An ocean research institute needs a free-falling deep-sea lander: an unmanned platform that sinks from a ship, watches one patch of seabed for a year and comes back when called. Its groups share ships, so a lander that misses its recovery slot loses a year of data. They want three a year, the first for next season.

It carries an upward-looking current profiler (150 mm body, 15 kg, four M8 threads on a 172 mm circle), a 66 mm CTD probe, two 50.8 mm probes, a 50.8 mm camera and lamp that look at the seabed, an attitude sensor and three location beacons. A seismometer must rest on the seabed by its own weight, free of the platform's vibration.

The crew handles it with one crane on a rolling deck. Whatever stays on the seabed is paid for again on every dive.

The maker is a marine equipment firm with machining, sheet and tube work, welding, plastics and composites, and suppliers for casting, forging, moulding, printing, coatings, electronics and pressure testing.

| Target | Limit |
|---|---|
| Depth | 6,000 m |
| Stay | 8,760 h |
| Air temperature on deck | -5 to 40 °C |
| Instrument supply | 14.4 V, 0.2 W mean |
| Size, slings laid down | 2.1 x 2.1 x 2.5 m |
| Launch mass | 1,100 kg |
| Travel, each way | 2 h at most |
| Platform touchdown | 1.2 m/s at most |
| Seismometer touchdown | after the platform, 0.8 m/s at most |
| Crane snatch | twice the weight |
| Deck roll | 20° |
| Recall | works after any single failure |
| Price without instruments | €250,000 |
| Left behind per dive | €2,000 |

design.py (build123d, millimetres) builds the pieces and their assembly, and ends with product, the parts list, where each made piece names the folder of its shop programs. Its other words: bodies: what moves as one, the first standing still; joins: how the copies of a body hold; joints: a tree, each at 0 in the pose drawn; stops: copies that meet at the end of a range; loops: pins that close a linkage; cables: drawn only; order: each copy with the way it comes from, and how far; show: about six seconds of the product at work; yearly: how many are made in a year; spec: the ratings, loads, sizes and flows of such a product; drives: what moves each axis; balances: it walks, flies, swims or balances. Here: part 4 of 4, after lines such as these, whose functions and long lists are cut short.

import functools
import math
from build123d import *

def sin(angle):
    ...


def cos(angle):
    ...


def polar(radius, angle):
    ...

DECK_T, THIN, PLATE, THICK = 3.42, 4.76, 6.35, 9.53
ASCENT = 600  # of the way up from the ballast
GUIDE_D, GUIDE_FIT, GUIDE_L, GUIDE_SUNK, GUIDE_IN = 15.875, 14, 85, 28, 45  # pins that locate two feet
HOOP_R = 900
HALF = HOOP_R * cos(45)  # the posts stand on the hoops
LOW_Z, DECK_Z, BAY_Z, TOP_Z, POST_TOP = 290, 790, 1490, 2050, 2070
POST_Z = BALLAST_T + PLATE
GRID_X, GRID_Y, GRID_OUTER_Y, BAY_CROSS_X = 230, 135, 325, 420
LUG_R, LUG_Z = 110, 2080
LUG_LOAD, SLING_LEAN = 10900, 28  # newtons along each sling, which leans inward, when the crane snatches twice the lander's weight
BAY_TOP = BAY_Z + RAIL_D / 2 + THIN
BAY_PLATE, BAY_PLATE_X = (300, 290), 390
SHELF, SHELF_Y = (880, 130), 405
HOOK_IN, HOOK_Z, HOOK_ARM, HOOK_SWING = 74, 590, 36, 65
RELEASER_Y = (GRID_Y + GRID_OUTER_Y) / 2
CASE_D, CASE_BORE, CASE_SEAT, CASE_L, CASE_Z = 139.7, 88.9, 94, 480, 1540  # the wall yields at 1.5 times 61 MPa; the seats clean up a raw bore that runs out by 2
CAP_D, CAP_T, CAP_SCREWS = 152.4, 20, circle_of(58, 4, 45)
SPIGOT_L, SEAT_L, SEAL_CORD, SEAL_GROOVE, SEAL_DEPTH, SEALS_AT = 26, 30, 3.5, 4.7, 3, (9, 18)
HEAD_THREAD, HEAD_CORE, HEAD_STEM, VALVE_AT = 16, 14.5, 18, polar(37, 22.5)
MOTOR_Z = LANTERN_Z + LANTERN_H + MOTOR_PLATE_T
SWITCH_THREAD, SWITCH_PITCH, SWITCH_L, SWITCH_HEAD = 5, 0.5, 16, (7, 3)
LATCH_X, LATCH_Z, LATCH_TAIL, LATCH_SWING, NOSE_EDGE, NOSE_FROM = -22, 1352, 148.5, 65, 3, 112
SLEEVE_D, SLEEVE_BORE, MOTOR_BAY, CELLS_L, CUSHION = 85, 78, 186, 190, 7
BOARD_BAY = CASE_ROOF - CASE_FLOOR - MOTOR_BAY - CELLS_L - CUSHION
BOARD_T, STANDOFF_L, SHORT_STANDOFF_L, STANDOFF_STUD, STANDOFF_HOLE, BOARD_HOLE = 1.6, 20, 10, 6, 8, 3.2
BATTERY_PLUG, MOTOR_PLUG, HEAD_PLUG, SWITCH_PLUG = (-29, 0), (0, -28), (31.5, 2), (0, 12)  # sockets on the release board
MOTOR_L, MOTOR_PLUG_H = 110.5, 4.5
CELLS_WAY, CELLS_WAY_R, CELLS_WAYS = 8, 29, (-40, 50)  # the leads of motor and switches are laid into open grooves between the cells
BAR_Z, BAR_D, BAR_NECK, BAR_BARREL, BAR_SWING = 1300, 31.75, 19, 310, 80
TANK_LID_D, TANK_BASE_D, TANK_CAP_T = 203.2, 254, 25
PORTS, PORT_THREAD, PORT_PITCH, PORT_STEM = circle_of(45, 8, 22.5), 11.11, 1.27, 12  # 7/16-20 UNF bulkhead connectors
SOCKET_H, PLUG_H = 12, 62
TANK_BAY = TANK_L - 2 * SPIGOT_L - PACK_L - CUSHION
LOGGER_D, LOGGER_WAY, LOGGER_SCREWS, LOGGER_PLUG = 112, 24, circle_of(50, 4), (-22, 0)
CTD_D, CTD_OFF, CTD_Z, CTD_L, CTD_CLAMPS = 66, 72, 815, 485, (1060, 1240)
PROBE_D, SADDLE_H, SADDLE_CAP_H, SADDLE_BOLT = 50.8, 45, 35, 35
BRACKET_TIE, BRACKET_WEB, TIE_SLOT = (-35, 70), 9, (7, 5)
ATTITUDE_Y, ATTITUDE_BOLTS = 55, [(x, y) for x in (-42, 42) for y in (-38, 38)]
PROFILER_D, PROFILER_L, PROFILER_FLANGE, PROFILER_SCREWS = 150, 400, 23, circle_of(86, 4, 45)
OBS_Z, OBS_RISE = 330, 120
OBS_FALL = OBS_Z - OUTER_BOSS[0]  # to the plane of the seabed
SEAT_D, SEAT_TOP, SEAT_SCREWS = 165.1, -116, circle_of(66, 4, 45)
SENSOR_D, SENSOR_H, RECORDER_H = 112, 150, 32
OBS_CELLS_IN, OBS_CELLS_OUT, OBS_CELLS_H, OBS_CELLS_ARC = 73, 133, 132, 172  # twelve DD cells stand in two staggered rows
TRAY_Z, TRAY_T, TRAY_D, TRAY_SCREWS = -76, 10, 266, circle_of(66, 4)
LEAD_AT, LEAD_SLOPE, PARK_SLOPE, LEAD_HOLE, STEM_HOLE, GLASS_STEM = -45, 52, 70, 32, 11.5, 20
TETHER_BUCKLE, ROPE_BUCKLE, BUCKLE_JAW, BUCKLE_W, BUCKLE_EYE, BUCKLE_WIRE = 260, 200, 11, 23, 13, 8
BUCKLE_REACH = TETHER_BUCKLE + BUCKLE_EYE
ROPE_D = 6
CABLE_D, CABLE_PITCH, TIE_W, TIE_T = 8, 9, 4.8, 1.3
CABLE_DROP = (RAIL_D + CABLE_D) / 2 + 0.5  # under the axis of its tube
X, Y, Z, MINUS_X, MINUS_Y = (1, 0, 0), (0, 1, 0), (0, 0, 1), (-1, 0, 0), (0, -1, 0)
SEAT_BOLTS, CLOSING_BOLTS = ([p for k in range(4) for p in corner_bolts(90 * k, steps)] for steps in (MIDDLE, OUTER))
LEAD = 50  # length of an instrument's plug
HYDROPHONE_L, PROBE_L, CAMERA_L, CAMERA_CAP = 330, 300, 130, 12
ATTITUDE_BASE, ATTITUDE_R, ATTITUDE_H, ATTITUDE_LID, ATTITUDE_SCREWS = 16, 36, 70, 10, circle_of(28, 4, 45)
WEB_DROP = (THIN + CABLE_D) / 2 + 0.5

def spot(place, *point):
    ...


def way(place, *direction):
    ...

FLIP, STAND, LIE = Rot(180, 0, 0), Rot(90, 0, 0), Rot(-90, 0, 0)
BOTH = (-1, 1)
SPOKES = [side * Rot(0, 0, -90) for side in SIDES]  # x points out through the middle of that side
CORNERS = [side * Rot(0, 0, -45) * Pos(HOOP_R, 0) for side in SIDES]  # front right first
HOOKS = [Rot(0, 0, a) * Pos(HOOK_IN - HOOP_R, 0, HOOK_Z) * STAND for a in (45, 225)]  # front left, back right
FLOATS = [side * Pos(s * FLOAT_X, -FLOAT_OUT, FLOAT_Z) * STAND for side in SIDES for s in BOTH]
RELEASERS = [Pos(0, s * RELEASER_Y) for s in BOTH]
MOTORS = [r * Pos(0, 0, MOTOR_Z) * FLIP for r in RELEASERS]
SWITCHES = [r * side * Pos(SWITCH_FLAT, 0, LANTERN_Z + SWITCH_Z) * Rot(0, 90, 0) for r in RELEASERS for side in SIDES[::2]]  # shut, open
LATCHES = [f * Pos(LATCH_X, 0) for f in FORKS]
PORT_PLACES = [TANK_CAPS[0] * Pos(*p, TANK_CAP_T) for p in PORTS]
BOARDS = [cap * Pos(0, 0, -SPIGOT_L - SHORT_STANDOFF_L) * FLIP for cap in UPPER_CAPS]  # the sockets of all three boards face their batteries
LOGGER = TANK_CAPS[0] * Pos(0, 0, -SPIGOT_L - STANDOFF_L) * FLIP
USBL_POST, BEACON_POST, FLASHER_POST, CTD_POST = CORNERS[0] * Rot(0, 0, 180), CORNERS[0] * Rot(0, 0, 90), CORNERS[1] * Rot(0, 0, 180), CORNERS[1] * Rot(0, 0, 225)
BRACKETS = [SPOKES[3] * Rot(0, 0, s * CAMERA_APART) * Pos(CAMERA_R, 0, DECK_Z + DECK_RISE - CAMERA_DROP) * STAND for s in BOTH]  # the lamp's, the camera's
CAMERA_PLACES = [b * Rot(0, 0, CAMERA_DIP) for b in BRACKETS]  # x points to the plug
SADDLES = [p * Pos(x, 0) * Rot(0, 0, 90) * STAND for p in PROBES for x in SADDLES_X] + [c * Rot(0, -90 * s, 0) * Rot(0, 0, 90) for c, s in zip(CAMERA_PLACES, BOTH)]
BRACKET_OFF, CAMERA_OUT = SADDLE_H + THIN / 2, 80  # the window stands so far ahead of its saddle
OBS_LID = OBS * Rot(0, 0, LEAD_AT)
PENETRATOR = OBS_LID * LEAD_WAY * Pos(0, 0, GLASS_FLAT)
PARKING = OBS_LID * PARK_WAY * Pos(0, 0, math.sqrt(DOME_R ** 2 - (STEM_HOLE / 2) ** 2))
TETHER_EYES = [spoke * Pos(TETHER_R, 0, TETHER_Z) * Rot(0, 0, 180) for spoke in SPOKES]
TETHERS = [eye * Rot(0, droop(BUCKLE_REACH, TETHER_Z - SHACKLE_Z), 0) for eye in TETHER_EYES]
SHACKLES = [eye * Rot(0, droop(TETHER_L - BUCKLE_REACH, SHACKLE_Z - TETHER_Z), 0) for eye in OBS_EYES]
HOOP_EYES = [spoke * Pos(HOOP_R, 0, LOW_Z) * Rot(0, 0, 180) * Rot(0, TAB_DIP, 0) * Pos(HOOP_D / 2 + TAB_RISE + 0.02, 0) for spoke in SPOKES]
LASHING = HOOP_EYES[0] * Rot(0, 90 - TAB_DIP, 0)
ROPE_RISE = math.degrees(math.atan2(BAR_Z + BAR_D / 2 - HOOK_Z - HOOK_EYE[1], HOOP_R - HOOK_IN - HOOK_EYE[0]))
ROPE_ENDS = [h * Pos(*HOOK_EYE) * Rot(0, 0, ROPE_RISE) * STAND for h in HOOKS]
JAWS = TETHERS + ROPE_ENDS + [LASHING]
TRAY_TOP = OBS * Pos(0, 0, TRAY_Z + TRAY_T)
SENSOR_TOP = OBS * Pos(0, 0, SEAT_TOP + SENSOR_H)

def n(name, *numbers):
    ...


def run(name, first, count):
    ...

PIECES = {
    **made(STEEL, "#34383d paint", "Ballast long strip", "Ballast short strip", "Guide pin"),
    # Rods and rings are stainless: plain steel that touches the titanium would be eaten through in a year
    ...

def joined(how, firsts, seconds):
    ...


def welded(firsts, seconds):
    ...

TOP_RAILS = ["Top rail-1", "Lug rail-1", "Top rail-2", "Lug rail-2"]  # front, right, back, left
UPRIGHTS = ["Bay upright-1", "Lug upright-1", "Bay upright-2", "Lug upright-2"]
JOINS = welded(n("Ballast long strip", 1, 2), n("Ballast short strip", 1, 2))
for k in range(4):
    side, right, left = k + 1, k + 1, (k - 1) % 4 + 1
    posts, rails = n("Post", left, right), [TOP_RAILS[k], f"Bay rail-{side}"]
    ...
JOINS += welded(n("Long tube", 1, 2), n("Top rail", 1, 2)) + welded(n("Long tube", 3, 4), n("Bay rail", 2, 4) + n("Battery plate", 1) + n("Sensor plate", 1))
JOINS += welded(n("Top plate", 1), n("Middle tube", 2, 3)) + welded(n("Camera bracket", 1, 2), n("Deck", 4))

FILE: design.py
for k in (1, 2):
    four = 4 * k - 3
    two = lambda name: run(name, 2 * k - 1, 2)
    JOINS += welded(two("Side tube"), n("Long tube", k) + n("Lug rail", 3 - k)) + welded(n("Lifting lug", k), n("Lug rail", 3 - k))
    JOINS += welded(two("Bay tube"), n("Long tube", k + 2) + n("Bay rail", 2 * k - 1) + n("Instrument shelf", k)) + welded(two("Hook cheek"), n("Post", 6 - 2 * k) + n("Stop pin", k))
    JOINS += welded(n("Ballast rod", k), n("Ballast long strip", k) + n("Ballast ring", k)) + welded(n("Guide pin", k), n("Ballast long strip", k))
    JOINS += welded(run("Guard rod", four, 4), n("End ring", k) + n("Guard hoop", k) + n("Guard hub", k)) + welded(n("Releaser eye", k), n("Guard hub", k) + two("Hanger spacer"))
    JOINS += welded(two("Fork cheek"), n("End ring", k + 2)) + welded(n("Bar ring", k), n("Connecting bar", 1))
    JOINS += joined("press", n("Pivot bush", k), n("Hook", k)) + joined("press", n("Pivot bush", k + 2), n("Latch", k)) + joined("press", two("Spindle bush"), n("Lower cap", k))
    JOINS += joined("press", n("Collar pin", k), n("Release collar", k) + n("Spindle", k)) + joined("press", n("Thrust bearing shaft washer", k), n("Spindle", k))
    JOINS += joined("glue", n("Spindle magnet", k), n("Spindle", k))
    JOINS += joined("clamp", two("Saddle") + two("Saddle cap"), n(("Turbidity probe", "Hydrophone")[k - 1], 1))
    JOINS += joined("clamp", n("Saddle", 4 + k) + n("Saddle cap", 4 + k), n(("Lamp", "Camera")[k - 1], 1)) + joined("tie", n("Bracket tie", k), n("Camera bracket", k))
    JOINS += joined("clamp", two("Beacon clamp") + two("Beacon clamp cap"), n("Post", k) + n(("Iridium beacon", "Flasher")[k - 1], 1))
JOINS += joined("clamp", n("USBL clamp", 1, 2) + n("USBL clamp cap", 1, 2), ["Post-1", "USBL beacon-1"])
JOINS += joined("clamp", n("CTD clamp", 1, 2) + n("CTD clamp cap", 1, 2), ["Post-2", "CTD-1"])
JOINS += [["Left sling-1", "Lifting lug-1", "rests"], ["Right sling-1", "Lifting lug-2", "rests"]]  # each is choked round its lug, and stays on for the dive
JOINS += joined("glue", ["Sealing tape-1"], ["Glass hemisphere-1", "Ported hemisphere-1"]) + joined("glue", ["Seat bed-1"], ["Glass hemisphere-1", "Sensor seat-1"])
JOINS += joined("tie", n("Bundle tie", 1, 2), ["Lug upright-2"]) + joined("tie", n("Cable tie", 1, 2, 3), ["Long tube-4"]) + joined("tie", n("Cable tie", 4, 5), ["Bay rail-2"])

OBS_COPIES = (["OBS shell-1", "Outer shell-9", "Glass cradle-1"] + n("OBS battery", 1, 2) + run("OBS side pad", 1, 4) + run("Sensor screw", 1, 6) + run("Tray screw", 1, 12)
              + ["Glass hemisphere-1", "Ported hemisphere-1", "OBS foot pad-1", "Sealing tape-1", "Seat bed-1", "Sensor seat-1", "Seismic sensor-1", "Battery tray-1", "Recorder-1"]
              + ["Battery retainer-1", "Penetrator-1", "Parking socket-1"] + n("Buffer ring", 1, 2) + n("Socket nut", 1, 2) + n("Cable plug", 9, 10)
              + run("Tether plate", 1, 8) + run("Eye tab", 13, 4) + run("Tether bolt", 1, 8) + run("Closing nut", 65, 8))
BODIES = {"ballast": [f"{name}-{k}" for name in ("Ballast long strip", "Ballast short strip", "Ballast rod", "Ballast ring", "Guide pin") for k in (1, 2)],
          "bar": ["Connecting bar-1", "Bar ring-1", "Bar ring-2"], "seismometer": OBS_COPIES, "lashing": ["Tether turnbuckle-5", "Rigging bolt-7", "Rigging nut-7"]}
LET_GO = {"collar 1": 180, "latch 1": LATCH_SWING}
BAR_DOWN = {**LET_GO, "bar": BAR_SWING}
JOINTS = [
    # The lander leaves the guide pins after 60 mm and rises freely to the surface; the slide is the start of that way
    {"name": "ascent", "type": "slide", "on": "ballast", "moves": "frame", "at": spot(CORNERS[0], -GUIDE_IN, 0, POST_Z), "axis": Z, "range": [0, ASCENT], "comes_out": True,
     "after": {**BAR_DOWN, "hook 1": HOOK_SWING, "hook 2": HOOK_SWING}, "holds_by": "load"},
    # The bar swings about whichever ring is still held, and falls clear if both let go; only the swing about the back ring is listed
    {"name": "bar", "type": "hinge", "on": "frame", "moves": "bar", "at": [0, RELEASER_Y, BAR_Z], "axis": X, "slack": True, "after": LET_GO, "holds_by": ["Bar ring-1", "Latch-1"]},
    # The sphere has no guide but its four tethers; the seabed ends its fall, and off the ground the tethers do, 181 lower
    {"name": "seismometer", "type": "slide", "on": "frame", "moves": "seismometer", "at": [0, 0, OBS_Z], "axis": Z, "range": [-OBS_FALL, OBS_RISE], "holds_by": "load"},
    {"name": "lashing", "type": "hinge", "on": "frame", "moves": "lashing", "at": spot(LASHING, 0, 0, 0), "axis": way(LASHING, *MINUS_Y), "slack": True, "holds_by": "load"},
]
STOPS = [{"joint": "seismometer", "at": OBS_RISE, "between": ["OBS shell-1", "Limit net-1"]}]
DRIVES, LOOPS = [], []
for k in (1, 2):
    BODIES[f"hook {k}"] = n("Hook", k) + n("Pivot bush", k)
    BODIES[f"rope end {k}"] = n("Rope turnbuckle", k) + n("Rigging bolt", k + 4) + n("Rigging nut", k + 4)
    BODIES[f"latch {k}"] = n("Latch", k) + n("Pivot bush", k + 2)
    BODIES[f"collar {k}"] = ([f"{name}-{k}" for name in ("Spindle", "Spindle magnet", "Release collar", "Collar pin", "Coupling hub", "Set screw", "Gearmotor shaft", "Thrust bearing shaft washer")]
                             + run("Spindle O-ring", 2 * k - 1, 2) + run("Backup ring", 2 * k - 1, 2))
    JOINTS += [
        {"name": f"collar {k}", "type": "hinge", "on": "frame", "moves": f"collar {k}", "at": spot(RELEASERS[k - 1], 0, 0, CASE_Z), "axis": Z, "range": [0, 180]},
        {"name": f"latch {k}", "type": "hinge", "on": "frame", "moves": f"latch {k}", "at": spot(LATCHES[k - 1], 0, 0, 0), "axis": Y, "range": [0, LATCH_SWING],
         "after": {f"collar {k}": 180}, "holds_by": [f"Latch-{k}", f"Release collar-{k}"]},
        {"name": f"hook {k}", "type": "hinge", "on": "frame", "moves": f"hook {k}", "at": spot(HOOKS[k - 1], 0, 0, 0), "axis": way(HOOKS[k - 1], 0, 0, -1), "range": [0, HOOK_SWING],
         "after": BAR_DOWN, "holds_by": "load"},
        {"name": f"rope end {k}", "type": "hinge", "on": f"hook {k}", "moves": f"rope end {k}", "at": spot(ROPE_ENDS[k - 1], 0, 0, 0), "axis": way(HOOKS[k - 1], 0, 0, 1),
         "slack": True, "holds_by": "load"},
    ]
    STOPS += [{"joint": f"hook {k}", "at": HOOK_SWING, "between": [f"Hook-{k}", f"Stop pin-{k}"]}, {"joint": f"hook {k}", "at": 0, "between": [f"Hook-{k}", f"Ballast ring-{k}"]},
              {"joint": f"latch {k}", "at": LATCH_SWING, "between": [f"Latch-{k}", f"Shoulder screw-{k + 4}"]}]
    DRIVES += [{"joint": f"collar {k}", "by": [f"Gearmotor-{k}", f"Gearmotor shaft-{k}"], "rated": 3, "peak": 4, "speed": 300, "brake": False}]  # the peak is what the bridge's 2 A gives
for k in range(1, 5):
    BODIES[f"tether {k}"] = n("Tether turnbuckle", k) + n("Rigging bolt", k) + n("Rigging nut", k)
    BODIES[f"chain {k}"] = n("Shackle", k) + n("Rigging bolt", k + 7) + n("Rigging nut", k + 7) + n("Tether chain", k) + n("Tether line", k)  # shackle, chain and line swing as one link
    across = way(TETHERS[k - 1], *MINUS_Y)
    JOINTS += [{"name": f"tether {k}", "type": "hinge", "on": "frame", "moves": f"tether {k}", "at": spot(TETHERS[k - 1], 0, 0, 0), "axis": across},
               {"name": f"chain {k}", "type": "hinge", "on": "seismometer", "moves": f"chain {k}", "at": spot(SHACKLES[k - 1], 0, 0, 0), "axis": across}]
    LOOPS += [{"between": [f"chain {k}", f"tether {k}"], "at": spot(TETHERS[k - 1], BUCKLE_REACH, 0, 0), "axis": across}]

# ---- order of assembly
ABOVE, BELOW = [0, 0, 1], [0, 0, -1]


def put(copies, source, travel, **more):
    return {"put": copies, "from": list(source), "travel": travel, **more}


def led(copies, *moves, **more):
    """Comes in by several straight moves, each a direction and a length, listed from its place outward."""
    return {"put": copies, "path": [[round(v * length, 2) for v in direction] for direction, length in moves], **more}


def group(name, *steps):
    return {"group": name, "steps": list(steps)}


def first(*copies):
    return {"put": list(copies)}


OUT = [way(spoke, 1, 0, 0) for spoke in SPOKES]

ORDER = [
    group("top grid", first("Long tube-1"), put(run("Middle tube", 1, 4), X, 40), put(n("Side tube", 1, 2), OUT[3], 40), put(["Long tube-2"], X, 40), put(n("Side tube", 3, 4), X, 40),
          *[put([TOP_RAILS[k]], OUT[k], 40) for k in range(4)], put(["Top plate-1"], ABOVE, 40), put(run("Hanger", 1, 4), ABOVE, 40), put(n("Lifting lug", 1, 2), ABOVE, 40)),
    first("Bay rail-4"), put(n("Long tube", 3, 4), X, 40), put(["Bay rail-2"], X, 40), put(n("Bay tube", 1, 2), OUT[0], 40), put(n("Bay tube", 3, 4), OUT[2], 40),
    put(["Bay rail-1"], OUT[0], 40), put(["Bay rail-3"], OUT[2], 40), *[put(n("Hoop arc", k + 9), OUT[k], 60) for k in range(4)],
    put(["Battery plate-1", "Sensor plate-1", "Instrument shelf-1", "Instrument shelf-2"], ABOVE, 40), put(UPRIGHTS, ABOVE, 40), put(["@top grid"], ABOVE, 40),
    put(run("Post", 1, 4), BELOW, 650),
    *[put(run("Short strap", 4 * k + 1, 4) + run("Long strap", 4 * k + 1, 4), OUT[k], 40) for k in range(4)],
    *[put(n("Deck", k), BELOW, 800) for k in range(1, 5)], put(run("Hoop arc", 5, 4), BELOW, 800),
    put(run("Right brace", 1, 4) + run("Left brace", 1, 4), BELOW, 760), put(run("Hoop arc", 1, 4), BELOW, 300),
    *[group(f"bracket {k}", first(f"Stop pin-{k}"), put(n("Hook cheek", 2 * k - 1), way(h, *Z), 20), put(n("Hook cheek", 2 * k), way(h, *BELOW), 20)) for k, h in enumerate(HOOKS, 1)],
    *[put([f"@bracket {k}"], way(h, *X), 40) for k, h in enumerate(HOOKS, 1)],
    put(run("Net upright", 1, 4), ABOVE, 40), put(run("Upright cap", 1, 8), ABOVE, 30), put(run("Eye tab", 1, 4), ABOVE, 30), put(run("Net stay", 1, 4) + n("Camera bracket", 1, 2), BELOW, 30),
    *[put(n("Eye tab", k), way(eye, *X), 30) for k, eye in enumerate(HOOP_EYES + TETHER_EYES, 5)], put(run("Knee", 1, 8), BELOW, 250), put(run("Foot", 1, 4), BELOW, 30),
    *[put(n("Foam segment", k + 1), OUT[k], 500) for k in range(4)],
    put(run("Foam stud", 1, 12), BELOW, 450), put(run("Foam washer", 1, 12), ABOVE, 45),
    *[led(run("Foam nut", 3 * k + 1, 3), (ABOVE, 45), (OUT[k], 350)) for k in range(4)], put(run("Foam nut", 13, 12), BELOW, 35),
]
for k in (1, 2):
    one, two, four = (lambda *names: [f"{name}-{k}" for name in names]), (lambda name, skip=0: run(name, 2 * k - 1 + skip, 2)), (lambda name, skip=0: run(name, 4 * k - 3 + skip, 4))
    outward = OUT[2 * k - 2]
    ORDER += [
        group(f"guard {k}", first(*one("End ring")), put(four("Guard rod"), ABOVE, 20), put(one("Guard hoop"), ABOVE, 100), put(one("Guard hub"), ABOVE, 20), put(one("Releaser eye"), ABOVE, 20),
              put(n("Hanger spacer", 2 * k - 1), MINUS_Y, 20), put(n("Hanger spacer", 2 * k), Y, 20)),
        group(f"fork {k}", first(*n("End ring", k + 2)), put(two("Fork cheek"), BELOW, 20)),
        group(f"spindle {k}", first(*one("Spindle")), put(one("Spindle magnet"), X, 15), put(two("Backup ring"), BELOW, 55), put(two("Spindle O-ring"), BELOW, 55)),
        group(f"motor {k}", first(*one("Gearmotor", "Gearmotor shaft")), put(one("Motor plate"), BELOW, 30), put(four("Motor screw"), BELOW, 25), put(one("Coupling hub"), BELOW, 25),
              put(one("Set screw"), X, 20)),
        group(f"drive {k}", first(*one("Lower cap")), put(n("Spindle bush", 2 * k - 1), ABOVE, 20), put(n("Spindle bush", 2 * k), BELOW, 20), put(two("Releaser O-ring", 4), ABOVE, 30),
              put([f"@spindle {k}"], ABOVE, 70), put(one("Release collar"), BELOW, 25), put(one("Collar pin"), Y, 45),
              put(one("Thrust bearing shaft washer", "Thrust bearing housing washer"), ABOVE, 50), put(one("Thrust housing"), ABOVE, 50), put([f"@motor {k}"], ABOVE, 35),
              put(four("Housing screw"), ABOVE, 130), put(n("Position switch", 2 * k - 1), X, 25), put(n("Position switch", 2 * k), MINUS_X, 25), put(one("Motor sleeve"), ABOVE, 190)),
        group(f"receiver {k}", first(*one("Upper cap")), put(two("Releaser O-ring"), BELOW, 30), put(one("Transducer", "Relief valve"), ABOVE, 25), put(four("Short standoff"), BELOW, 15),
              put(one("Release board"), BELOW, 15), put(four("Board screw"), BELOW, 15)),
        group(f"releaser {k}", first(*one("Releaser tube")), put([f"@drive {k}"], BELOW, 220), put([f"@fork {k}"], BELOW, 45), put(four("Cap screw", 8), BELOW, 50),
              put(one("Releaser battery"), ABOVE, 290), put(one("Releaser cushion"), ABOVE, 90), put(one("Board sleeve"), ABOVE, 90), put([f"@receiver {k}"], ABOVE, 70),
              put([f"@guard {k}"], ABOVE, 90), put(four("Cap screw"), ABOVE, 50), put(one("Fork anode"), outward, 20)),
        put(one("Releaser steady"), ABOVE, 30), put(two("Mounting bolt", 16), BELOW, 35),
        put([f"@releaser {k}"], ABOVE, 980), put(one("Hanger bolt"), outward, 240), put(one("Hanger nut"), OUT[4 - 2 * k], 45),
        group(f"latch {k}", first(*one("Latch")), put(n("Pivot bush", k + 2), Y, 20)),
        group(f"hook {k}", first(*one("Hook")), put(one("Pivot bush"), way(HOOKS[k - 1], 0, 0, 1), 20)),
    ]
ORDER += [
    group("lid", first("Tank lid-1"), put(n("Tank O-ring", 1, 2), BELOW, 30), put(run("Bulkhead socket", 1, 8) + ["Relief valve-3", "Anode-1"], ABOVE, 25), put(run("Standoff", 1, 4), BELOW, 15),
          put(["Logger board-1"], BELOW, 15), put(run("Board screw", 9, 4), BELOW, 15)),
    group("tank", first("Tank base-1"), put(n("Tank O-ring", 3, 4), ABOVE, 30), put(["Tank tube-1"], ABOVE, 40), put(run("Cap screw", 23, 6), BELOW, 50), put(["Anode-2"], BELOW, 20),
          put(["Anode-3"], X, 20), put(run("Tank pillar", 1, 4), ABOVE, 30), put(["Tank insulator-1"], ABOVE, 390), put(["Main battery-1"], ABOVE, 470),
          put(["Tank cushion-1"], ABOVE, 145), put(["Tank sleeve-1"], ABOVE, 140), put(["@lid"], ABOVE, 70), put(run("Cap screw", 17, 6), ABOVE, 50)),
    led(["@tank"], (BELOW, 480), (X, 100), (BELOW, 1470)), put(run("Bolt sleeve", 1, 4), ABOVE, 15), put(run("Tank washer", 1, 4), ABOVE, 15), put(run("Tank bolt", 1, 4), ABOVE, 150), put(run("Cable plug", 1, 8), ABOVE, 30),
    put(["Current profiler-1"], BELOW, 640), put(run("Mounting bolt", 1, 4), ABOVE, 35),
    put(["Attitude sensor-1"], ABOVE, 30), put(run("Sensor bolt", 1, 4), ABOVE, 45), put(run("Sensor nut", 1, 4), BELOW, 25),
]
for body, start, count in (("Turbidity probe-1", 1, 2), ("Hydrophone-1", 3, 2), ("Lamp-1", 5, 1), ("Camera-1", 6, 1)):
    near, far = way(SADDLES[start - 1], *Y), way(SADDLES[start - 1], *MINUS_Y)
    ORDER += [put(run("Saddle", start, count), near, 20), put(run("Mounting bolt", 2 * start + 3, 2 * count), far, 35), put([body], near, 40),
              put(run("Saddle cap", start, count), near, 40), put(run("Saddle bolt", 2 * start - 1, 2 * count), near, 65)]
for name, body, start, place in (("USBL clamp", ["USBL beacon-1", "USBL head-1"], 1, USBL_POST), ("Beacon clamp", ["Iridium beacon-1"], 1, BEACON_POST * FLIP),
                                 ("Beacon clamp", ["Flasher-1"], 3, FLASHER_POST), ("CTD clamp", ["CTD-1"], 1, CTD_POST)):
    near, far, halves = way(place, *Y), way(place, *MINUS_Y), run(name, start, 2)
    ORDER += [led(halves, (far, 24), (way(place, *X), 200)) if body == ["Iridium beacon-1"] else put(halves, far, 24),
              put(body, near, 45) if name == "CTD clamp" else put(body, ABOVE, 600),
              put(run(f"{name} cap", start, 2), near, 45), put(run(f"{name} bolt", start, 2), near, 80)]
for k in range(8):
    outward, inward = OUT[k // 2], OUT[(k // 2 + 2) % 4]
    ORDER += [group(f"float {k + 1}", first(f"Inner shell-{k + 1}"), put(n("Thin pad", k + 1), outward, 270), put(n("Glass float", k + 1), outward, 240), put(run("Side pad", 4 * k + 1, 4), outward, 250),
                    put(n("Thick pad", k + 1), outward, 30), put(n("Outer shell", k + 1), outward, 290),
                    put(run("Closing bolt", 8 * k + 1, 8), outward, 30), put(run("Closing nut", 8 * k + 1, 8), inward, 20)),
              led([f"@float {k + 1}"], (outward, 100), (ABOVE, 12), (outward, 300)), put(run("Shell washer", 4 * k + 1, 4), outward, 15), put(run("Shell bolt", 4 * k + 1, 4), outward, 40)]
    for corner, (x, y) in enumerate(SEAT_BOLTS, 1):
        dodge = [] if y > 0 and x * BOTH[k % 2] > 0 else [(way(FLOATS[k], x / abs(x), 0, 0), 20)]  # past the cross tubes
        ORDER += [led(n("Shell nut", 4 * k + corner), (inward, 40), *dodge, (ABOVE if y > 0 else BELOW, 200))]
ORDER += [
    group("bar", first("Connecting bar-1"), put(["Bar ring-1"], OUT[0], 20), put(["Bar ring-2"], OUT[2], 20), put(["@latch 1"], OUT[3], 50), put(["@latch 2"], OUT[3], 50)),
    put(["@bar"], BELOW, 200), put(run("Shoulder screw", 3, 4), OUT[0], 50), put(run("Pin nut", 3, 4), OUT[2], 25),
    {"put": n("Bundle tie", 1, 2) + run("Cable tie", 1, 5) + n("Bracket tie", 1, 2), "in_place": "tied"},
    put(["Limit net-1"], BELOW, 760), put(run("Net bolt", 1, 4), BELOW, 35),
    *[led(n("Net nut", k + 1), (ABOVE, 20), (OUT[k - 1], 30), (OUT[k], 50), (BELOW, 660)) for k in range(4)],
    group("glass lid", first("Ported hemisphere-1"), put(["Penetrator-1"], way(PENETRATOR, *Z), 30), put(["Socket nut-1"], way(PENETRATOR, *BELOW), 180)),
    group("shell lid", first("OBS shell-1"), put(["Parking socket-1"], way(PARKING, *Z), 30), led(["Socket nut-2"], (way(PARKING, *BELOW), 30), (BELOW, 110))),
    group("tray", first("Battery tray-1"), put(n("OBS battery", 1, 2), ABOVE, 20), put(run("Tray screw", 5, 4), BELOW, 30), put(["Battery retainer-1"], ABOVE, 20),
          put(run("Tray screw", 9, 4), ABOVE, 30), put(["Buffer ring-1"], BELOW, 20), put(["Buffer ring-2"], ABOVE, 20)),
    group("sphere", first("Glass hemisphere-1"), {"put": ["Seat bed-1"], "in_place": "poured"}, put(["Sensor seat-1"], ABOVE, 170), put(["Seismic sensor-1"], ABOVE, 130),
          put(run("Sensor screw", 1, 4), ABOVE, 160), put(["@tray"], ABOVE, 100), put(run("Tray screw", 1, 4), ABOVE, 130), put(["Recorder-1"], ABOVE, 50),
          put(n("Sensor screw", 5, 6), ABOVE, 50), put(["@glass lid"], ABOVE, 90), {"put": ["Sealing tape-1"], "in_place": "wound"}, put(["Cable plug-9"], way(PENETRATOR, *Z), 30)),
    *[group(f"tether eye {k}", first(f"Tether plate-{k}"), put(n("Eye tab", k + 12), ABOVE, 20)) for k in range(1, 5)],
    group("seismometer", first("Outer shell-9"), put(["OBS foot pad-1"], ABOVE, 300), put(["@sphere"], ABOVE, 200), put(run("OBS side pad", 1, 4), ABOVE, 200),
          put(["Glass cradle-1"], ABOVE, 50), put(["@shell lid"], ABOVE, 300), *[put([f"@tether eye {k + 1}"], OUT[k], 50) for k in range(4)],
          put(run("Tether bolt", 1, 8), ABOVE, 40), put(run("Tether plate", 5, 4), BELOW, 30), put(run("Closing nut", 65, 8), BELOW, 20), put(["Cable plug-10"], way(PARKING, *Z), 30),
          *[step for k, s in enumerate(SHACKLES, 1)
            for step in (put(n("Shackle", k), OUT[k - 1], 40), put(n("Rigging bolt", k + 7), way(s, *Y), 45), put(n("Rigging nut", k + 7), way(s, *MINUS_Y), 20))],
          {"put": run("Tether chain", 1, 4), "in_place": "threaded"}),
    put(["@seismometer"], BELOW, 640),
    group("ballast", first("Ballast long strip-1"), put(n("Ballast short strip", 1, 2), X, 30), put(["Ballast long strip-2"], X, 30), put(n("Guide pin", 1, 2), ABOVE, 40),
          put(n("Ballast rod", 1, 2), ABOVE, 40), put(n("Ballast ring", 1, 2), ABOVE, 20)),
    put(["@ballast"], BELOW, 620),
]
for k, place in enumerate(HOOKS, 1):
    inward, outward, left, right = [way(place, *v) for v in (X, MINUS_X, ABOVE, BELOW)]
    ORDER += [led([f"@hook {k}"], (way(place, cos(70), sin(70), 0), 110), (inward, 170), (BELOW, 200), (left, 70), (outward, 600),
                  turn={"at": spot(place, 0, 0, 0), "axis": right, "angle": HOOK_SWING}),
              led(n("Shoulder screw", k), (left, 60), (outward, 250)), put(n("Pin nut", k), right, 25)]
for k, place in enumerate(JAWS, 1):
    along, side, other = [way(place, *v) for v in (X, Y, MINUS_Y)]
    if k < 5:
        ORDER += [led(n("Tether turnbuckle", k), (along, 40), (side, 80), (ABOVE, 110), (OUT[k - 1], 550))]
    elif k < 7:
        ORDER += [led(n("Rope turnbuckle", k - 4), (along, 40), (side, 80), (BELOW, 220), (way(HOOKS[k - 5], *MINUS_X), 550))]
    else:
        ORDER += [put(["Tether turnbuckle-5"], way(place, *Z), 40)]
    ORDER += [put(n("Rigging bolt", k), side, 45), put(n("Rigging nut", k), other, 20)]
ORDER += [{"put": run("Tether line", 1, 4), "in_place": "threaded"}, {"put": ["Left sling-1", "Right sling-1"], "in_place": "tied"}]

# ---- ropes and wiring
# Supply rails
#   Each releaser, 21.6 V from its own battery, 3 A fuse: two DRV8871 bridges, each held to 2 A and never on together -> gearmotor, and through a 1:8 transformer the transducer,
#     which answers each command with 24 W; 5 V, 50 mA -> controller, tuned receiver with its limiter, and the motor's encoder and the collar's two position switches,
#     which are on only while they are read. Listening takes 0.4 mA.
#   Tank, 14.4 V from the main battery, 1.5 A slow fuse: eight switched ports with RS-485, each with its own 0.5 A fast fuse -> turbidity probe, profiler, attitude sensor, camera,
#     lamp, CTD, hydrophone and one spare; 3.3 V, 150 mA -> controller, 32 GB card and line driver. The ports are on by turns, for 0.2 W in the mean: 58% of the battery a year.
#   Seismometer, 7.2 V from two batteries, 30 mA, 63% of them a year -> recorder, which feeds and reads the sensor; its lead through the glass carries data and the time pulse.
#   The three beacons carry their own batteries. There is no stop button: either releaser alone drops the ballast.
HERE = Location()
WIRE_D, LANE_X, LANE_PITCH = 3, -262, 11
SWITCH_WIRE, SWITCH_LANE = 2, 36
SWITCH_RUNS = ([(0, MOTOR_Z - 19, BELOW)], [(115, MOTOR_Z + 70, (*polar(1, 205), -1)), (180, MOTOR_Z, BELOW), (180, MOTOR_Z - 19, BELOW)])  # angle, height and heading
POLES = (("red plastic", -1.6), ("black plastic", 1.6))  # a battery's two leads, side by side


def station(body, place, point, direction):
    return [body, spot(place, *point), way(place, *Vector(direction).normalized())]


def cable(diameter, finish, *stations):
    return {"d": diameter, "finish": finish, "through": list(stations)}


def wire(finish, body, place, *stations):
    return cable(WIRE_D, finish, *[station(body, place, *s) for s in stations])


ROPE_TOP = BAR_Z + BAR_D / 2 + ROPE_D / 2 + 1
CABLES = [cable(ROPE_D, "stainless steel", station("rope end 1", ROPE_ENDS[0], (ROPE_BUCKLE + 13, 0, 0), X),
                *[station("bar", Rot(0, 0, 45), (s * 30, 0, ROPE_TOP - 15), (cos(ROPE_RISE), 0, -s * sin(ROPE_RISE))) if s else station("bar", Rot(0, 0, 45), (0, 0, ROPE_TOP), X) for s in (-1, 0, 1)],
                station("rope end 2", ROPE_ENDS[1], (ROPE_BUCKLE + 13, 0, 0), MINUS_X))]


def service_loop(finish, board, plug, radius, start, turns, low, cells, *onward, out=0, diameter=WIRE_D):
    """A lead from its socket to the battery's top, coiled between them, so that the cap lifts clear of its tube for plugging; it ends so far outside its coil."""
    quarters, high, bend = round(4 * turns), cells - 10, math.degrees(10 / (radius + out))
    coil = [((*polar(radius, start + 90 * k), low + (high - low) * k / quarters), (*polar(1, start + 90 * (k + 1)), 0)) for k in range(quarters + 1)]
    end = polar(radius + out, start + 360 * turns + bend)
    stations = [((*plug, BOARD_T), Z), ((*plug, 12), Z), *coil, *[((*end, z), Z) for z in (cells, *onward)]]
    return cable(diameter, finish, *[station("frame", board, *s) for s in stations])


CELLS_TOP, PACK_TOP = BOARD_BAY + CUSHION - SHORT_STANDOFF_L, TANK_BAY + CUSHION - STANDOFF_L  # from each board
for k, switch in enumerate(SWITCHES):  # down the second groove, and round the motor
    beside, releaser = 0.6 * SWITCH_WIRE * BOTH[k % 2], RELEASERS[k // 2]
    CABLES += [service_loop("grey plastic", BOARDS[k // 2], [v + beside for v in SWITCH_PLUG], 24.5 + beside, 110, 1.5, 24, CELLS_TOP, CELLS_TOP + CELLS_L, out=4, diameter=SWITCH_WIRE)]
    CABLES[-1]["through"] += [station("frame", releaser, (*polar(SWITCH_LANE, angle), z), along) for angle, z, along in SWITCH_RUNS[k % 2]]
    CABLES[-1]["through"] += [station("frame", switch, (0, 0, SWITCH_HEAD[1]), BELOW)]
for board, motor in zip(BOARDS, MOTORS):
    CABLES += [service_loop(colour, board, (BATTERY_PLUG[0], y), 18 - y, 220, 2, 24, CELLS_TOP) for colour, y in POLES]
    CABLES += [service_loop("black plastic", board, MOTOR_PLUG, CELLS_WAY_R, -70, 1.25, 24, CELLS_TOP, CELLS_TOP + CELLS_L)]
    CABLES[-1]["through"] += [station("frame", motor, (0, 0, -MOTOR_L - MOTOR_PLUG_H), Z)]
    CABLES += [wire("white plastic", "frame", board, ((0, 0, HEAD_STEM - CAP_T - SPIGOT_L - SHORT_STANDOFF_L), Z), ((0, 0, 8), Z), ((HEAD_PLUG[0] / 2, 0, 21), X), ((*HEAD_PLUG, 8), BELOW),
                    ((*HEAD_PLUG, BOARD_T), BELOW))]
CABLES += [service_loop(colour, LOGGER, (LOGGER_PLUG[0], y), 40 - y, 240, 1.25, 45, PACK_TOP) for colour, y in POLES]
for x, y in PORTS:  # from each connector through the board's middle to its socket
    spoke, r, lane = LOGGER * Rot(0, 0, -math.degrees(math.atan2(y, x))), math.hypot(x, y), LOGGER_WAY / 2 - WIRE_D
    CABLES += [wire("white plastic", "frame", spoke, ((r, 0, PORT_STEM - TANK_CAP_T - SPIGOT_L - STANDOFF_L), Z), ((r, 0, -STANDOFF_L), Z), (((r + lane) / 2, 0, -STANDOFF_L / 2), MINUS_X),
                    ((lane, 0, 4), Z), (((r + lane) / 2, 0, 25), X), ((r, 0, BOARD_T), BELOW))]
CABLES += [wire(colour, "seismometer", TRAY_TOP * Pos(0, y), ((s * 85, 0, OBS_CELLS_H), Z), ((s * 52, 0, OBS_CELLS_H + 22), (-s, 0, 0)),
                ((s * 20, 0, SEAT_TOP + SENSOR_H + RECORDER_H - TRAY_Z - TRAY_T), BELOW)) for s in BOTH for colour, y in POLES]
CABLES += [wire("white plastic", "seismometer", SENSOR_TOP, ((0, 46, 0), Z), ((0, 30, 18), MINUS_Y)),
           cable(WIRE_D, "white plastic", station("seismometer", PENETRATOR, (0, 0, -GLASS_STEM), BELOW), *[station("seismometer", SENSOR_TOP, *s) for s in (((62, -62, 44), (-1, 1, 0)), ((20, -20, RECORDER_H), BELOW))]),
           cable(CABLE_D, "black rubber", station("seismometer", PENETRATOR, (0, 0, SOCKET_H + PLUG_H), Z),
                 *[station("seismometer", OBS_LID, *s) for s in (((232, -36, 160), (0.5, -0.5, -0.7)), ((268, -50, 70), (0.3, 0, -1)), ((312, -35, 25), (1, 0.3, 0)), ((348, -10, 85), (0, 0.3, 1)))],
                 station("seismometer", PARKING, (0, 0, SOCKET_H + PLUG_H), BELOW))]


def sensor_cable(port, lane, arch, *stations):
    """From a plug on the tank over to its lane, down beside the tank, and on to an instrument."""
    x, y, z = spot(PORT_PLACES[port], 0, 0, SOCKET_H + PLUG_H)
    lane *= LANE_PITCH
    start = [((x, y, z), Z), ((x + 30, y, z + arch), X), ((LANE_X - 34, lane, z + arch), X), ((LANE_X, lane, z - 10), BELOW), ((LANE_X, lane, BAY_TOP + 110), BELOW)]
    return cable(CABLE_D, "black rubber", *[station("frame", HERE, *s) for s in start + list(stations)])


def camera_cable(port, k):
    """From a plug on the tank down the left upright and inside the foam ring, along the back of its bracket, and round to the camera or lamp."""
    x, y, z = spot(PORT_PLACES[port], 0, 0, SOCKET_H + PLUG_H)
    s, lane, (u, v) = BOTH[k], CABLE_DROP - HALF, BRACKET_TIE
    side, back = -s * CABLE_PITCH / 2, s * (BRACKET_OFF + WEB_DROP)
    above = [((x, y, z), Z), (((x + lane) / 2, side, z + 40), MINUS_X), ((lane, side, z - 70), BELOW), ((lane, side, BAY_Z - 30), BELOW)]
    below = [((u - 50, v + 35, back), MINUS_Y), ((u - 15, v, back), X), ((95, v, back), X), ((124, v + 8, back / 2), (0, 0.2, -s))]
    return cable(CABLE_D, "black rubber", *[station("frame", HERE, *p) for p in above], *[station("frame", BRACKETS[k], *p) for p in below],
                 station("frame", CAMERA_PLACES[k], (CAMERA_L + LEAD - CAMERA_OUT, 0, 0), MINUS_X))


PROBE_Z, UNDER = BAY_TOP + SADDLE_H, BAY_Z - CABLE_DROP
CABLES += [
    sensor_cable(5, -2, 46, ((LANE_X, -110, PROBE_Z), MINUS_Y), ((LANE_X, 45 - SHELF_Y, PROBE_Z), MINUS_Y), ((-PROBE_L / 2 - LEAD, -SHELF_Y, PROBE_Z), X)),
    sensor_cable(6, -1, 32, ((-190, -11, BAY_TOP + 25), X), ((-45, 0, BAY_TOP + 25), X), ((0, 0, TOP_Z - THIN / 2 - PROFILER_L - LEAD), Z)),
    sensor_cable(7, 0, 46, ((-190, 5, BAY_TOP + 10), X), ((0, 40, BAY_TOP + 5), X), ((BAY_PLATE_X - ATTITUDE_R - LEAD, ATTITUDE_Y, BAY_TOP + 40), X)),
    sensor_cable(0, 1, 32, ((-205, 40, BAY_TOP + 25), (1, 0.6, -1)), ((-110, GRID_Y, UNDER), X), ((HALF - 60, GRID_Y, UNDER), X),  # tied under a long tube
                 ((HALF, GRID_Y + 60, UNDER), Y), ((HALF, HALF - CTD_OFF - 60, UNDER), Y), ((HALF, HALF - CTD_OFF, CTD_Z + CTD_L + LEAD), BELOW)),
    sensor_cable(2, 2, 46, ((LANE_X, 110, PROBE_Z), Y), ((LANE_X, SHELF_Y - 45, PROBE_Z), Y), ((-HYDROPHONE_L / 2 - LEAD, SHELF_Y, PROBE_Z), X)),
    camera_cable(3, 0), camera_cable(4, 1),
]

COUNTS = {  # the parts list, by the number of copies
    1: ["Top plate", "Battery plate", "Sensor plate", "Logger board", "Connecting bar", "Tank tube", "Tank lid", "Tank base", "Main battery", "Tank cushion", "Tank sleeve",
        "Tank insulator", "Current profiler", "USBL beacon", "USBL head", "Iridium beacon", "Flasher", "CTD", "Turbidity probe", "Hydrophone", "Camera", "Lamp",
        "Attitude sensor", "Limit net", "OBS foot pad", "Ported hemisphere", "Glass hemisphere", "Seat bed", "Sealing tape", "Sensor seat", "Seismic sensor", "Battery tray",
        "Battery retainer", "Glass cradle", "Recorder", "OBS shell", "Penetrator", "Parking socket", "Left sling", "Right sling"],
    2: ["Ballast long strip", "Ballast short strip", "Ballast rod", "Ballast ring", "Guide pin", "Top rail", "Lug rail", "Bay upright", "Lug upright", "Lifting lug",
        "Instrument shelf", "Stop pin", "Hook", "Releaser tube", "Releaser steady", "Coupling hub",
        "Upper cap", "Lower cap", "Guard hoop", "Guard hub", "Releaser eye", "Hanger bolt", "Hanger nut", "Transducer", "Spindle", "Release collar", "Collar pin",
        "Thrust bearing shaft washer", "Thrust bearing housing washer", "Thrust housing", "Motor plate", "Gearmotor", "Gearmotor shaft", "Set screw", "Motor sleeve",
        "Releaser battery", "Releaser cushion", "Board sleeve", "Release board", "Latch", "Bar ring", "USBL clamp", "CTD clamp", "USBL clamp cap", "CTD clamp cap",
        "USBL clamp bolt", "CTD clamp bolt", "Camera bracket", "Bundle tie", "Bracket tie", "OBS battery", "Socket nut", "Rope turnbuckle", "Spindle magnet", "Fork anode", "Buffer ring"],
    3: ["Relief valve", "Anode"],
    4: ["Post", "Foot", "Bay rail", "Long tube", "Middle tube", "Side tube", "Bay tube", "Right brace", "Left brace", "Net upright", "Deck", "Hanger",
        "Hook cheek", "Pivot bush", "Foam segment", "End ring", "Hanger spacer", "Spindle bush", "Spindle O-ring", "Backup ring", "Fork cheek", "Standoff", "Tank O-ring",
        "Tank pillar", "Bolt sleeve", "Tank washer", "Tank bolt", "Beacon clamp", "Beacon clamp cap", "Beacon clamp bolt", "Sensor bolt", "Sensor nut",
        "Net stay", "Net bolt", "Net nut", "OBS side pad", "Shackle", "Tether chain", "Tether line", "Position switch"],
    5: ["Cable tie", "Tether turnbuckle"],
    6: ["Shoulder screw", "Pin nut", "Saddle", "Saddle cap", "Sensor screw"],
    8: ["Knee", "Upright cap", "Inner shell", "Glass float", "Thick pad", "Thin pad", "Releaser O-ring", "Guard rod", "Motor screw", "Housing screw", "Short standoff",
        "Bulkhead socket", "Tether plate", "Tether bolt"],
    9: ["Outer shell"],
    10: ["Cable plug"],
    11: ["Rigging bolt", "Rigging nut"],
    12: ["Hoop arc", "Foam stud", "Foam washer", "Board screw", "Saddle bolt", "Tray screw"],
    16: ["Short strap", "Long strap", "Eye tab"],
    20: ["Mounting bolt"],
    24: ["Foam nut"],
    28: ["Cap screw"],
    32: ["Side pad", "Shell washer", "Shell bolt", "Shell nut"],
    64: ["Closing bolt"],
    72: ["Closing nut"],
}
CARRIED = {copy for copies in BODIES.values() for copy in copies}
BODIES["frame"] = [copy for count, names in COUNTS.items() for name in names for copy in run(name, 1, count) if copy not in CARRIED]
product = {
    "name": "6000 m deep-sea lander (underwater robot)",
    "yearly": 3,
    "pieces": PIECES,
    "bodies": BODIES,
    "joins": JOINS,
    "joints": JOINTS,
    "stops": STOPS,
    "loops": LOOPS,
    "drives": DRIVES,
    "balances": True,  # it sinks and floats upright, its floats above its ballast; it has no thrusters
    "cables": CABLES,
    "order": ORDER,
    "show": [{"move": {"collar 2": 90}, "seconds": 0.4}, {"move": {"collar 2": 0}, "seconds": 0.4},
             {"move": {"seismometer": OBS_RISE}, "seconds": 0.7}, {"move": {"seismometer": -OBS_FALL}, "seconds": 1}, {"move": {"collar 1": 180}, "seconds": 0.7},
             {"move": {"latch 1": LATCH_SWING}, "seconds": 0.4}, {"move": {"bar": BAR_SWING}, "seconds": 0.6}, {"move": {"hook 1": HOOK_SWING, "hook 2": HOOK_SWING}, "seconds": 0.6},
             {"move": {"ascent": ASCENT}, "seconds": 2}],
    "spec": {"grams": 885000, "size": [2 * HOOP_R, 2 * HOOP_R, None], "depth_m": 6000, "celsius": [-5, 40], "use": "sea water", "ip": 68, "volts": 14.4, "watts": 0.2, "run_hours": 8760,
             "loads": [{"on": f"Lifting lug-{k}", "newtons": LUG_LOAD, "way": [-s * sin(SLING_LEAN), 0, cos(SLING_LEAN)], "at": [s * HALF, 0, LUG_Z + LUG_R]} for k, s in enumerate(BOTH, 1)]},
}
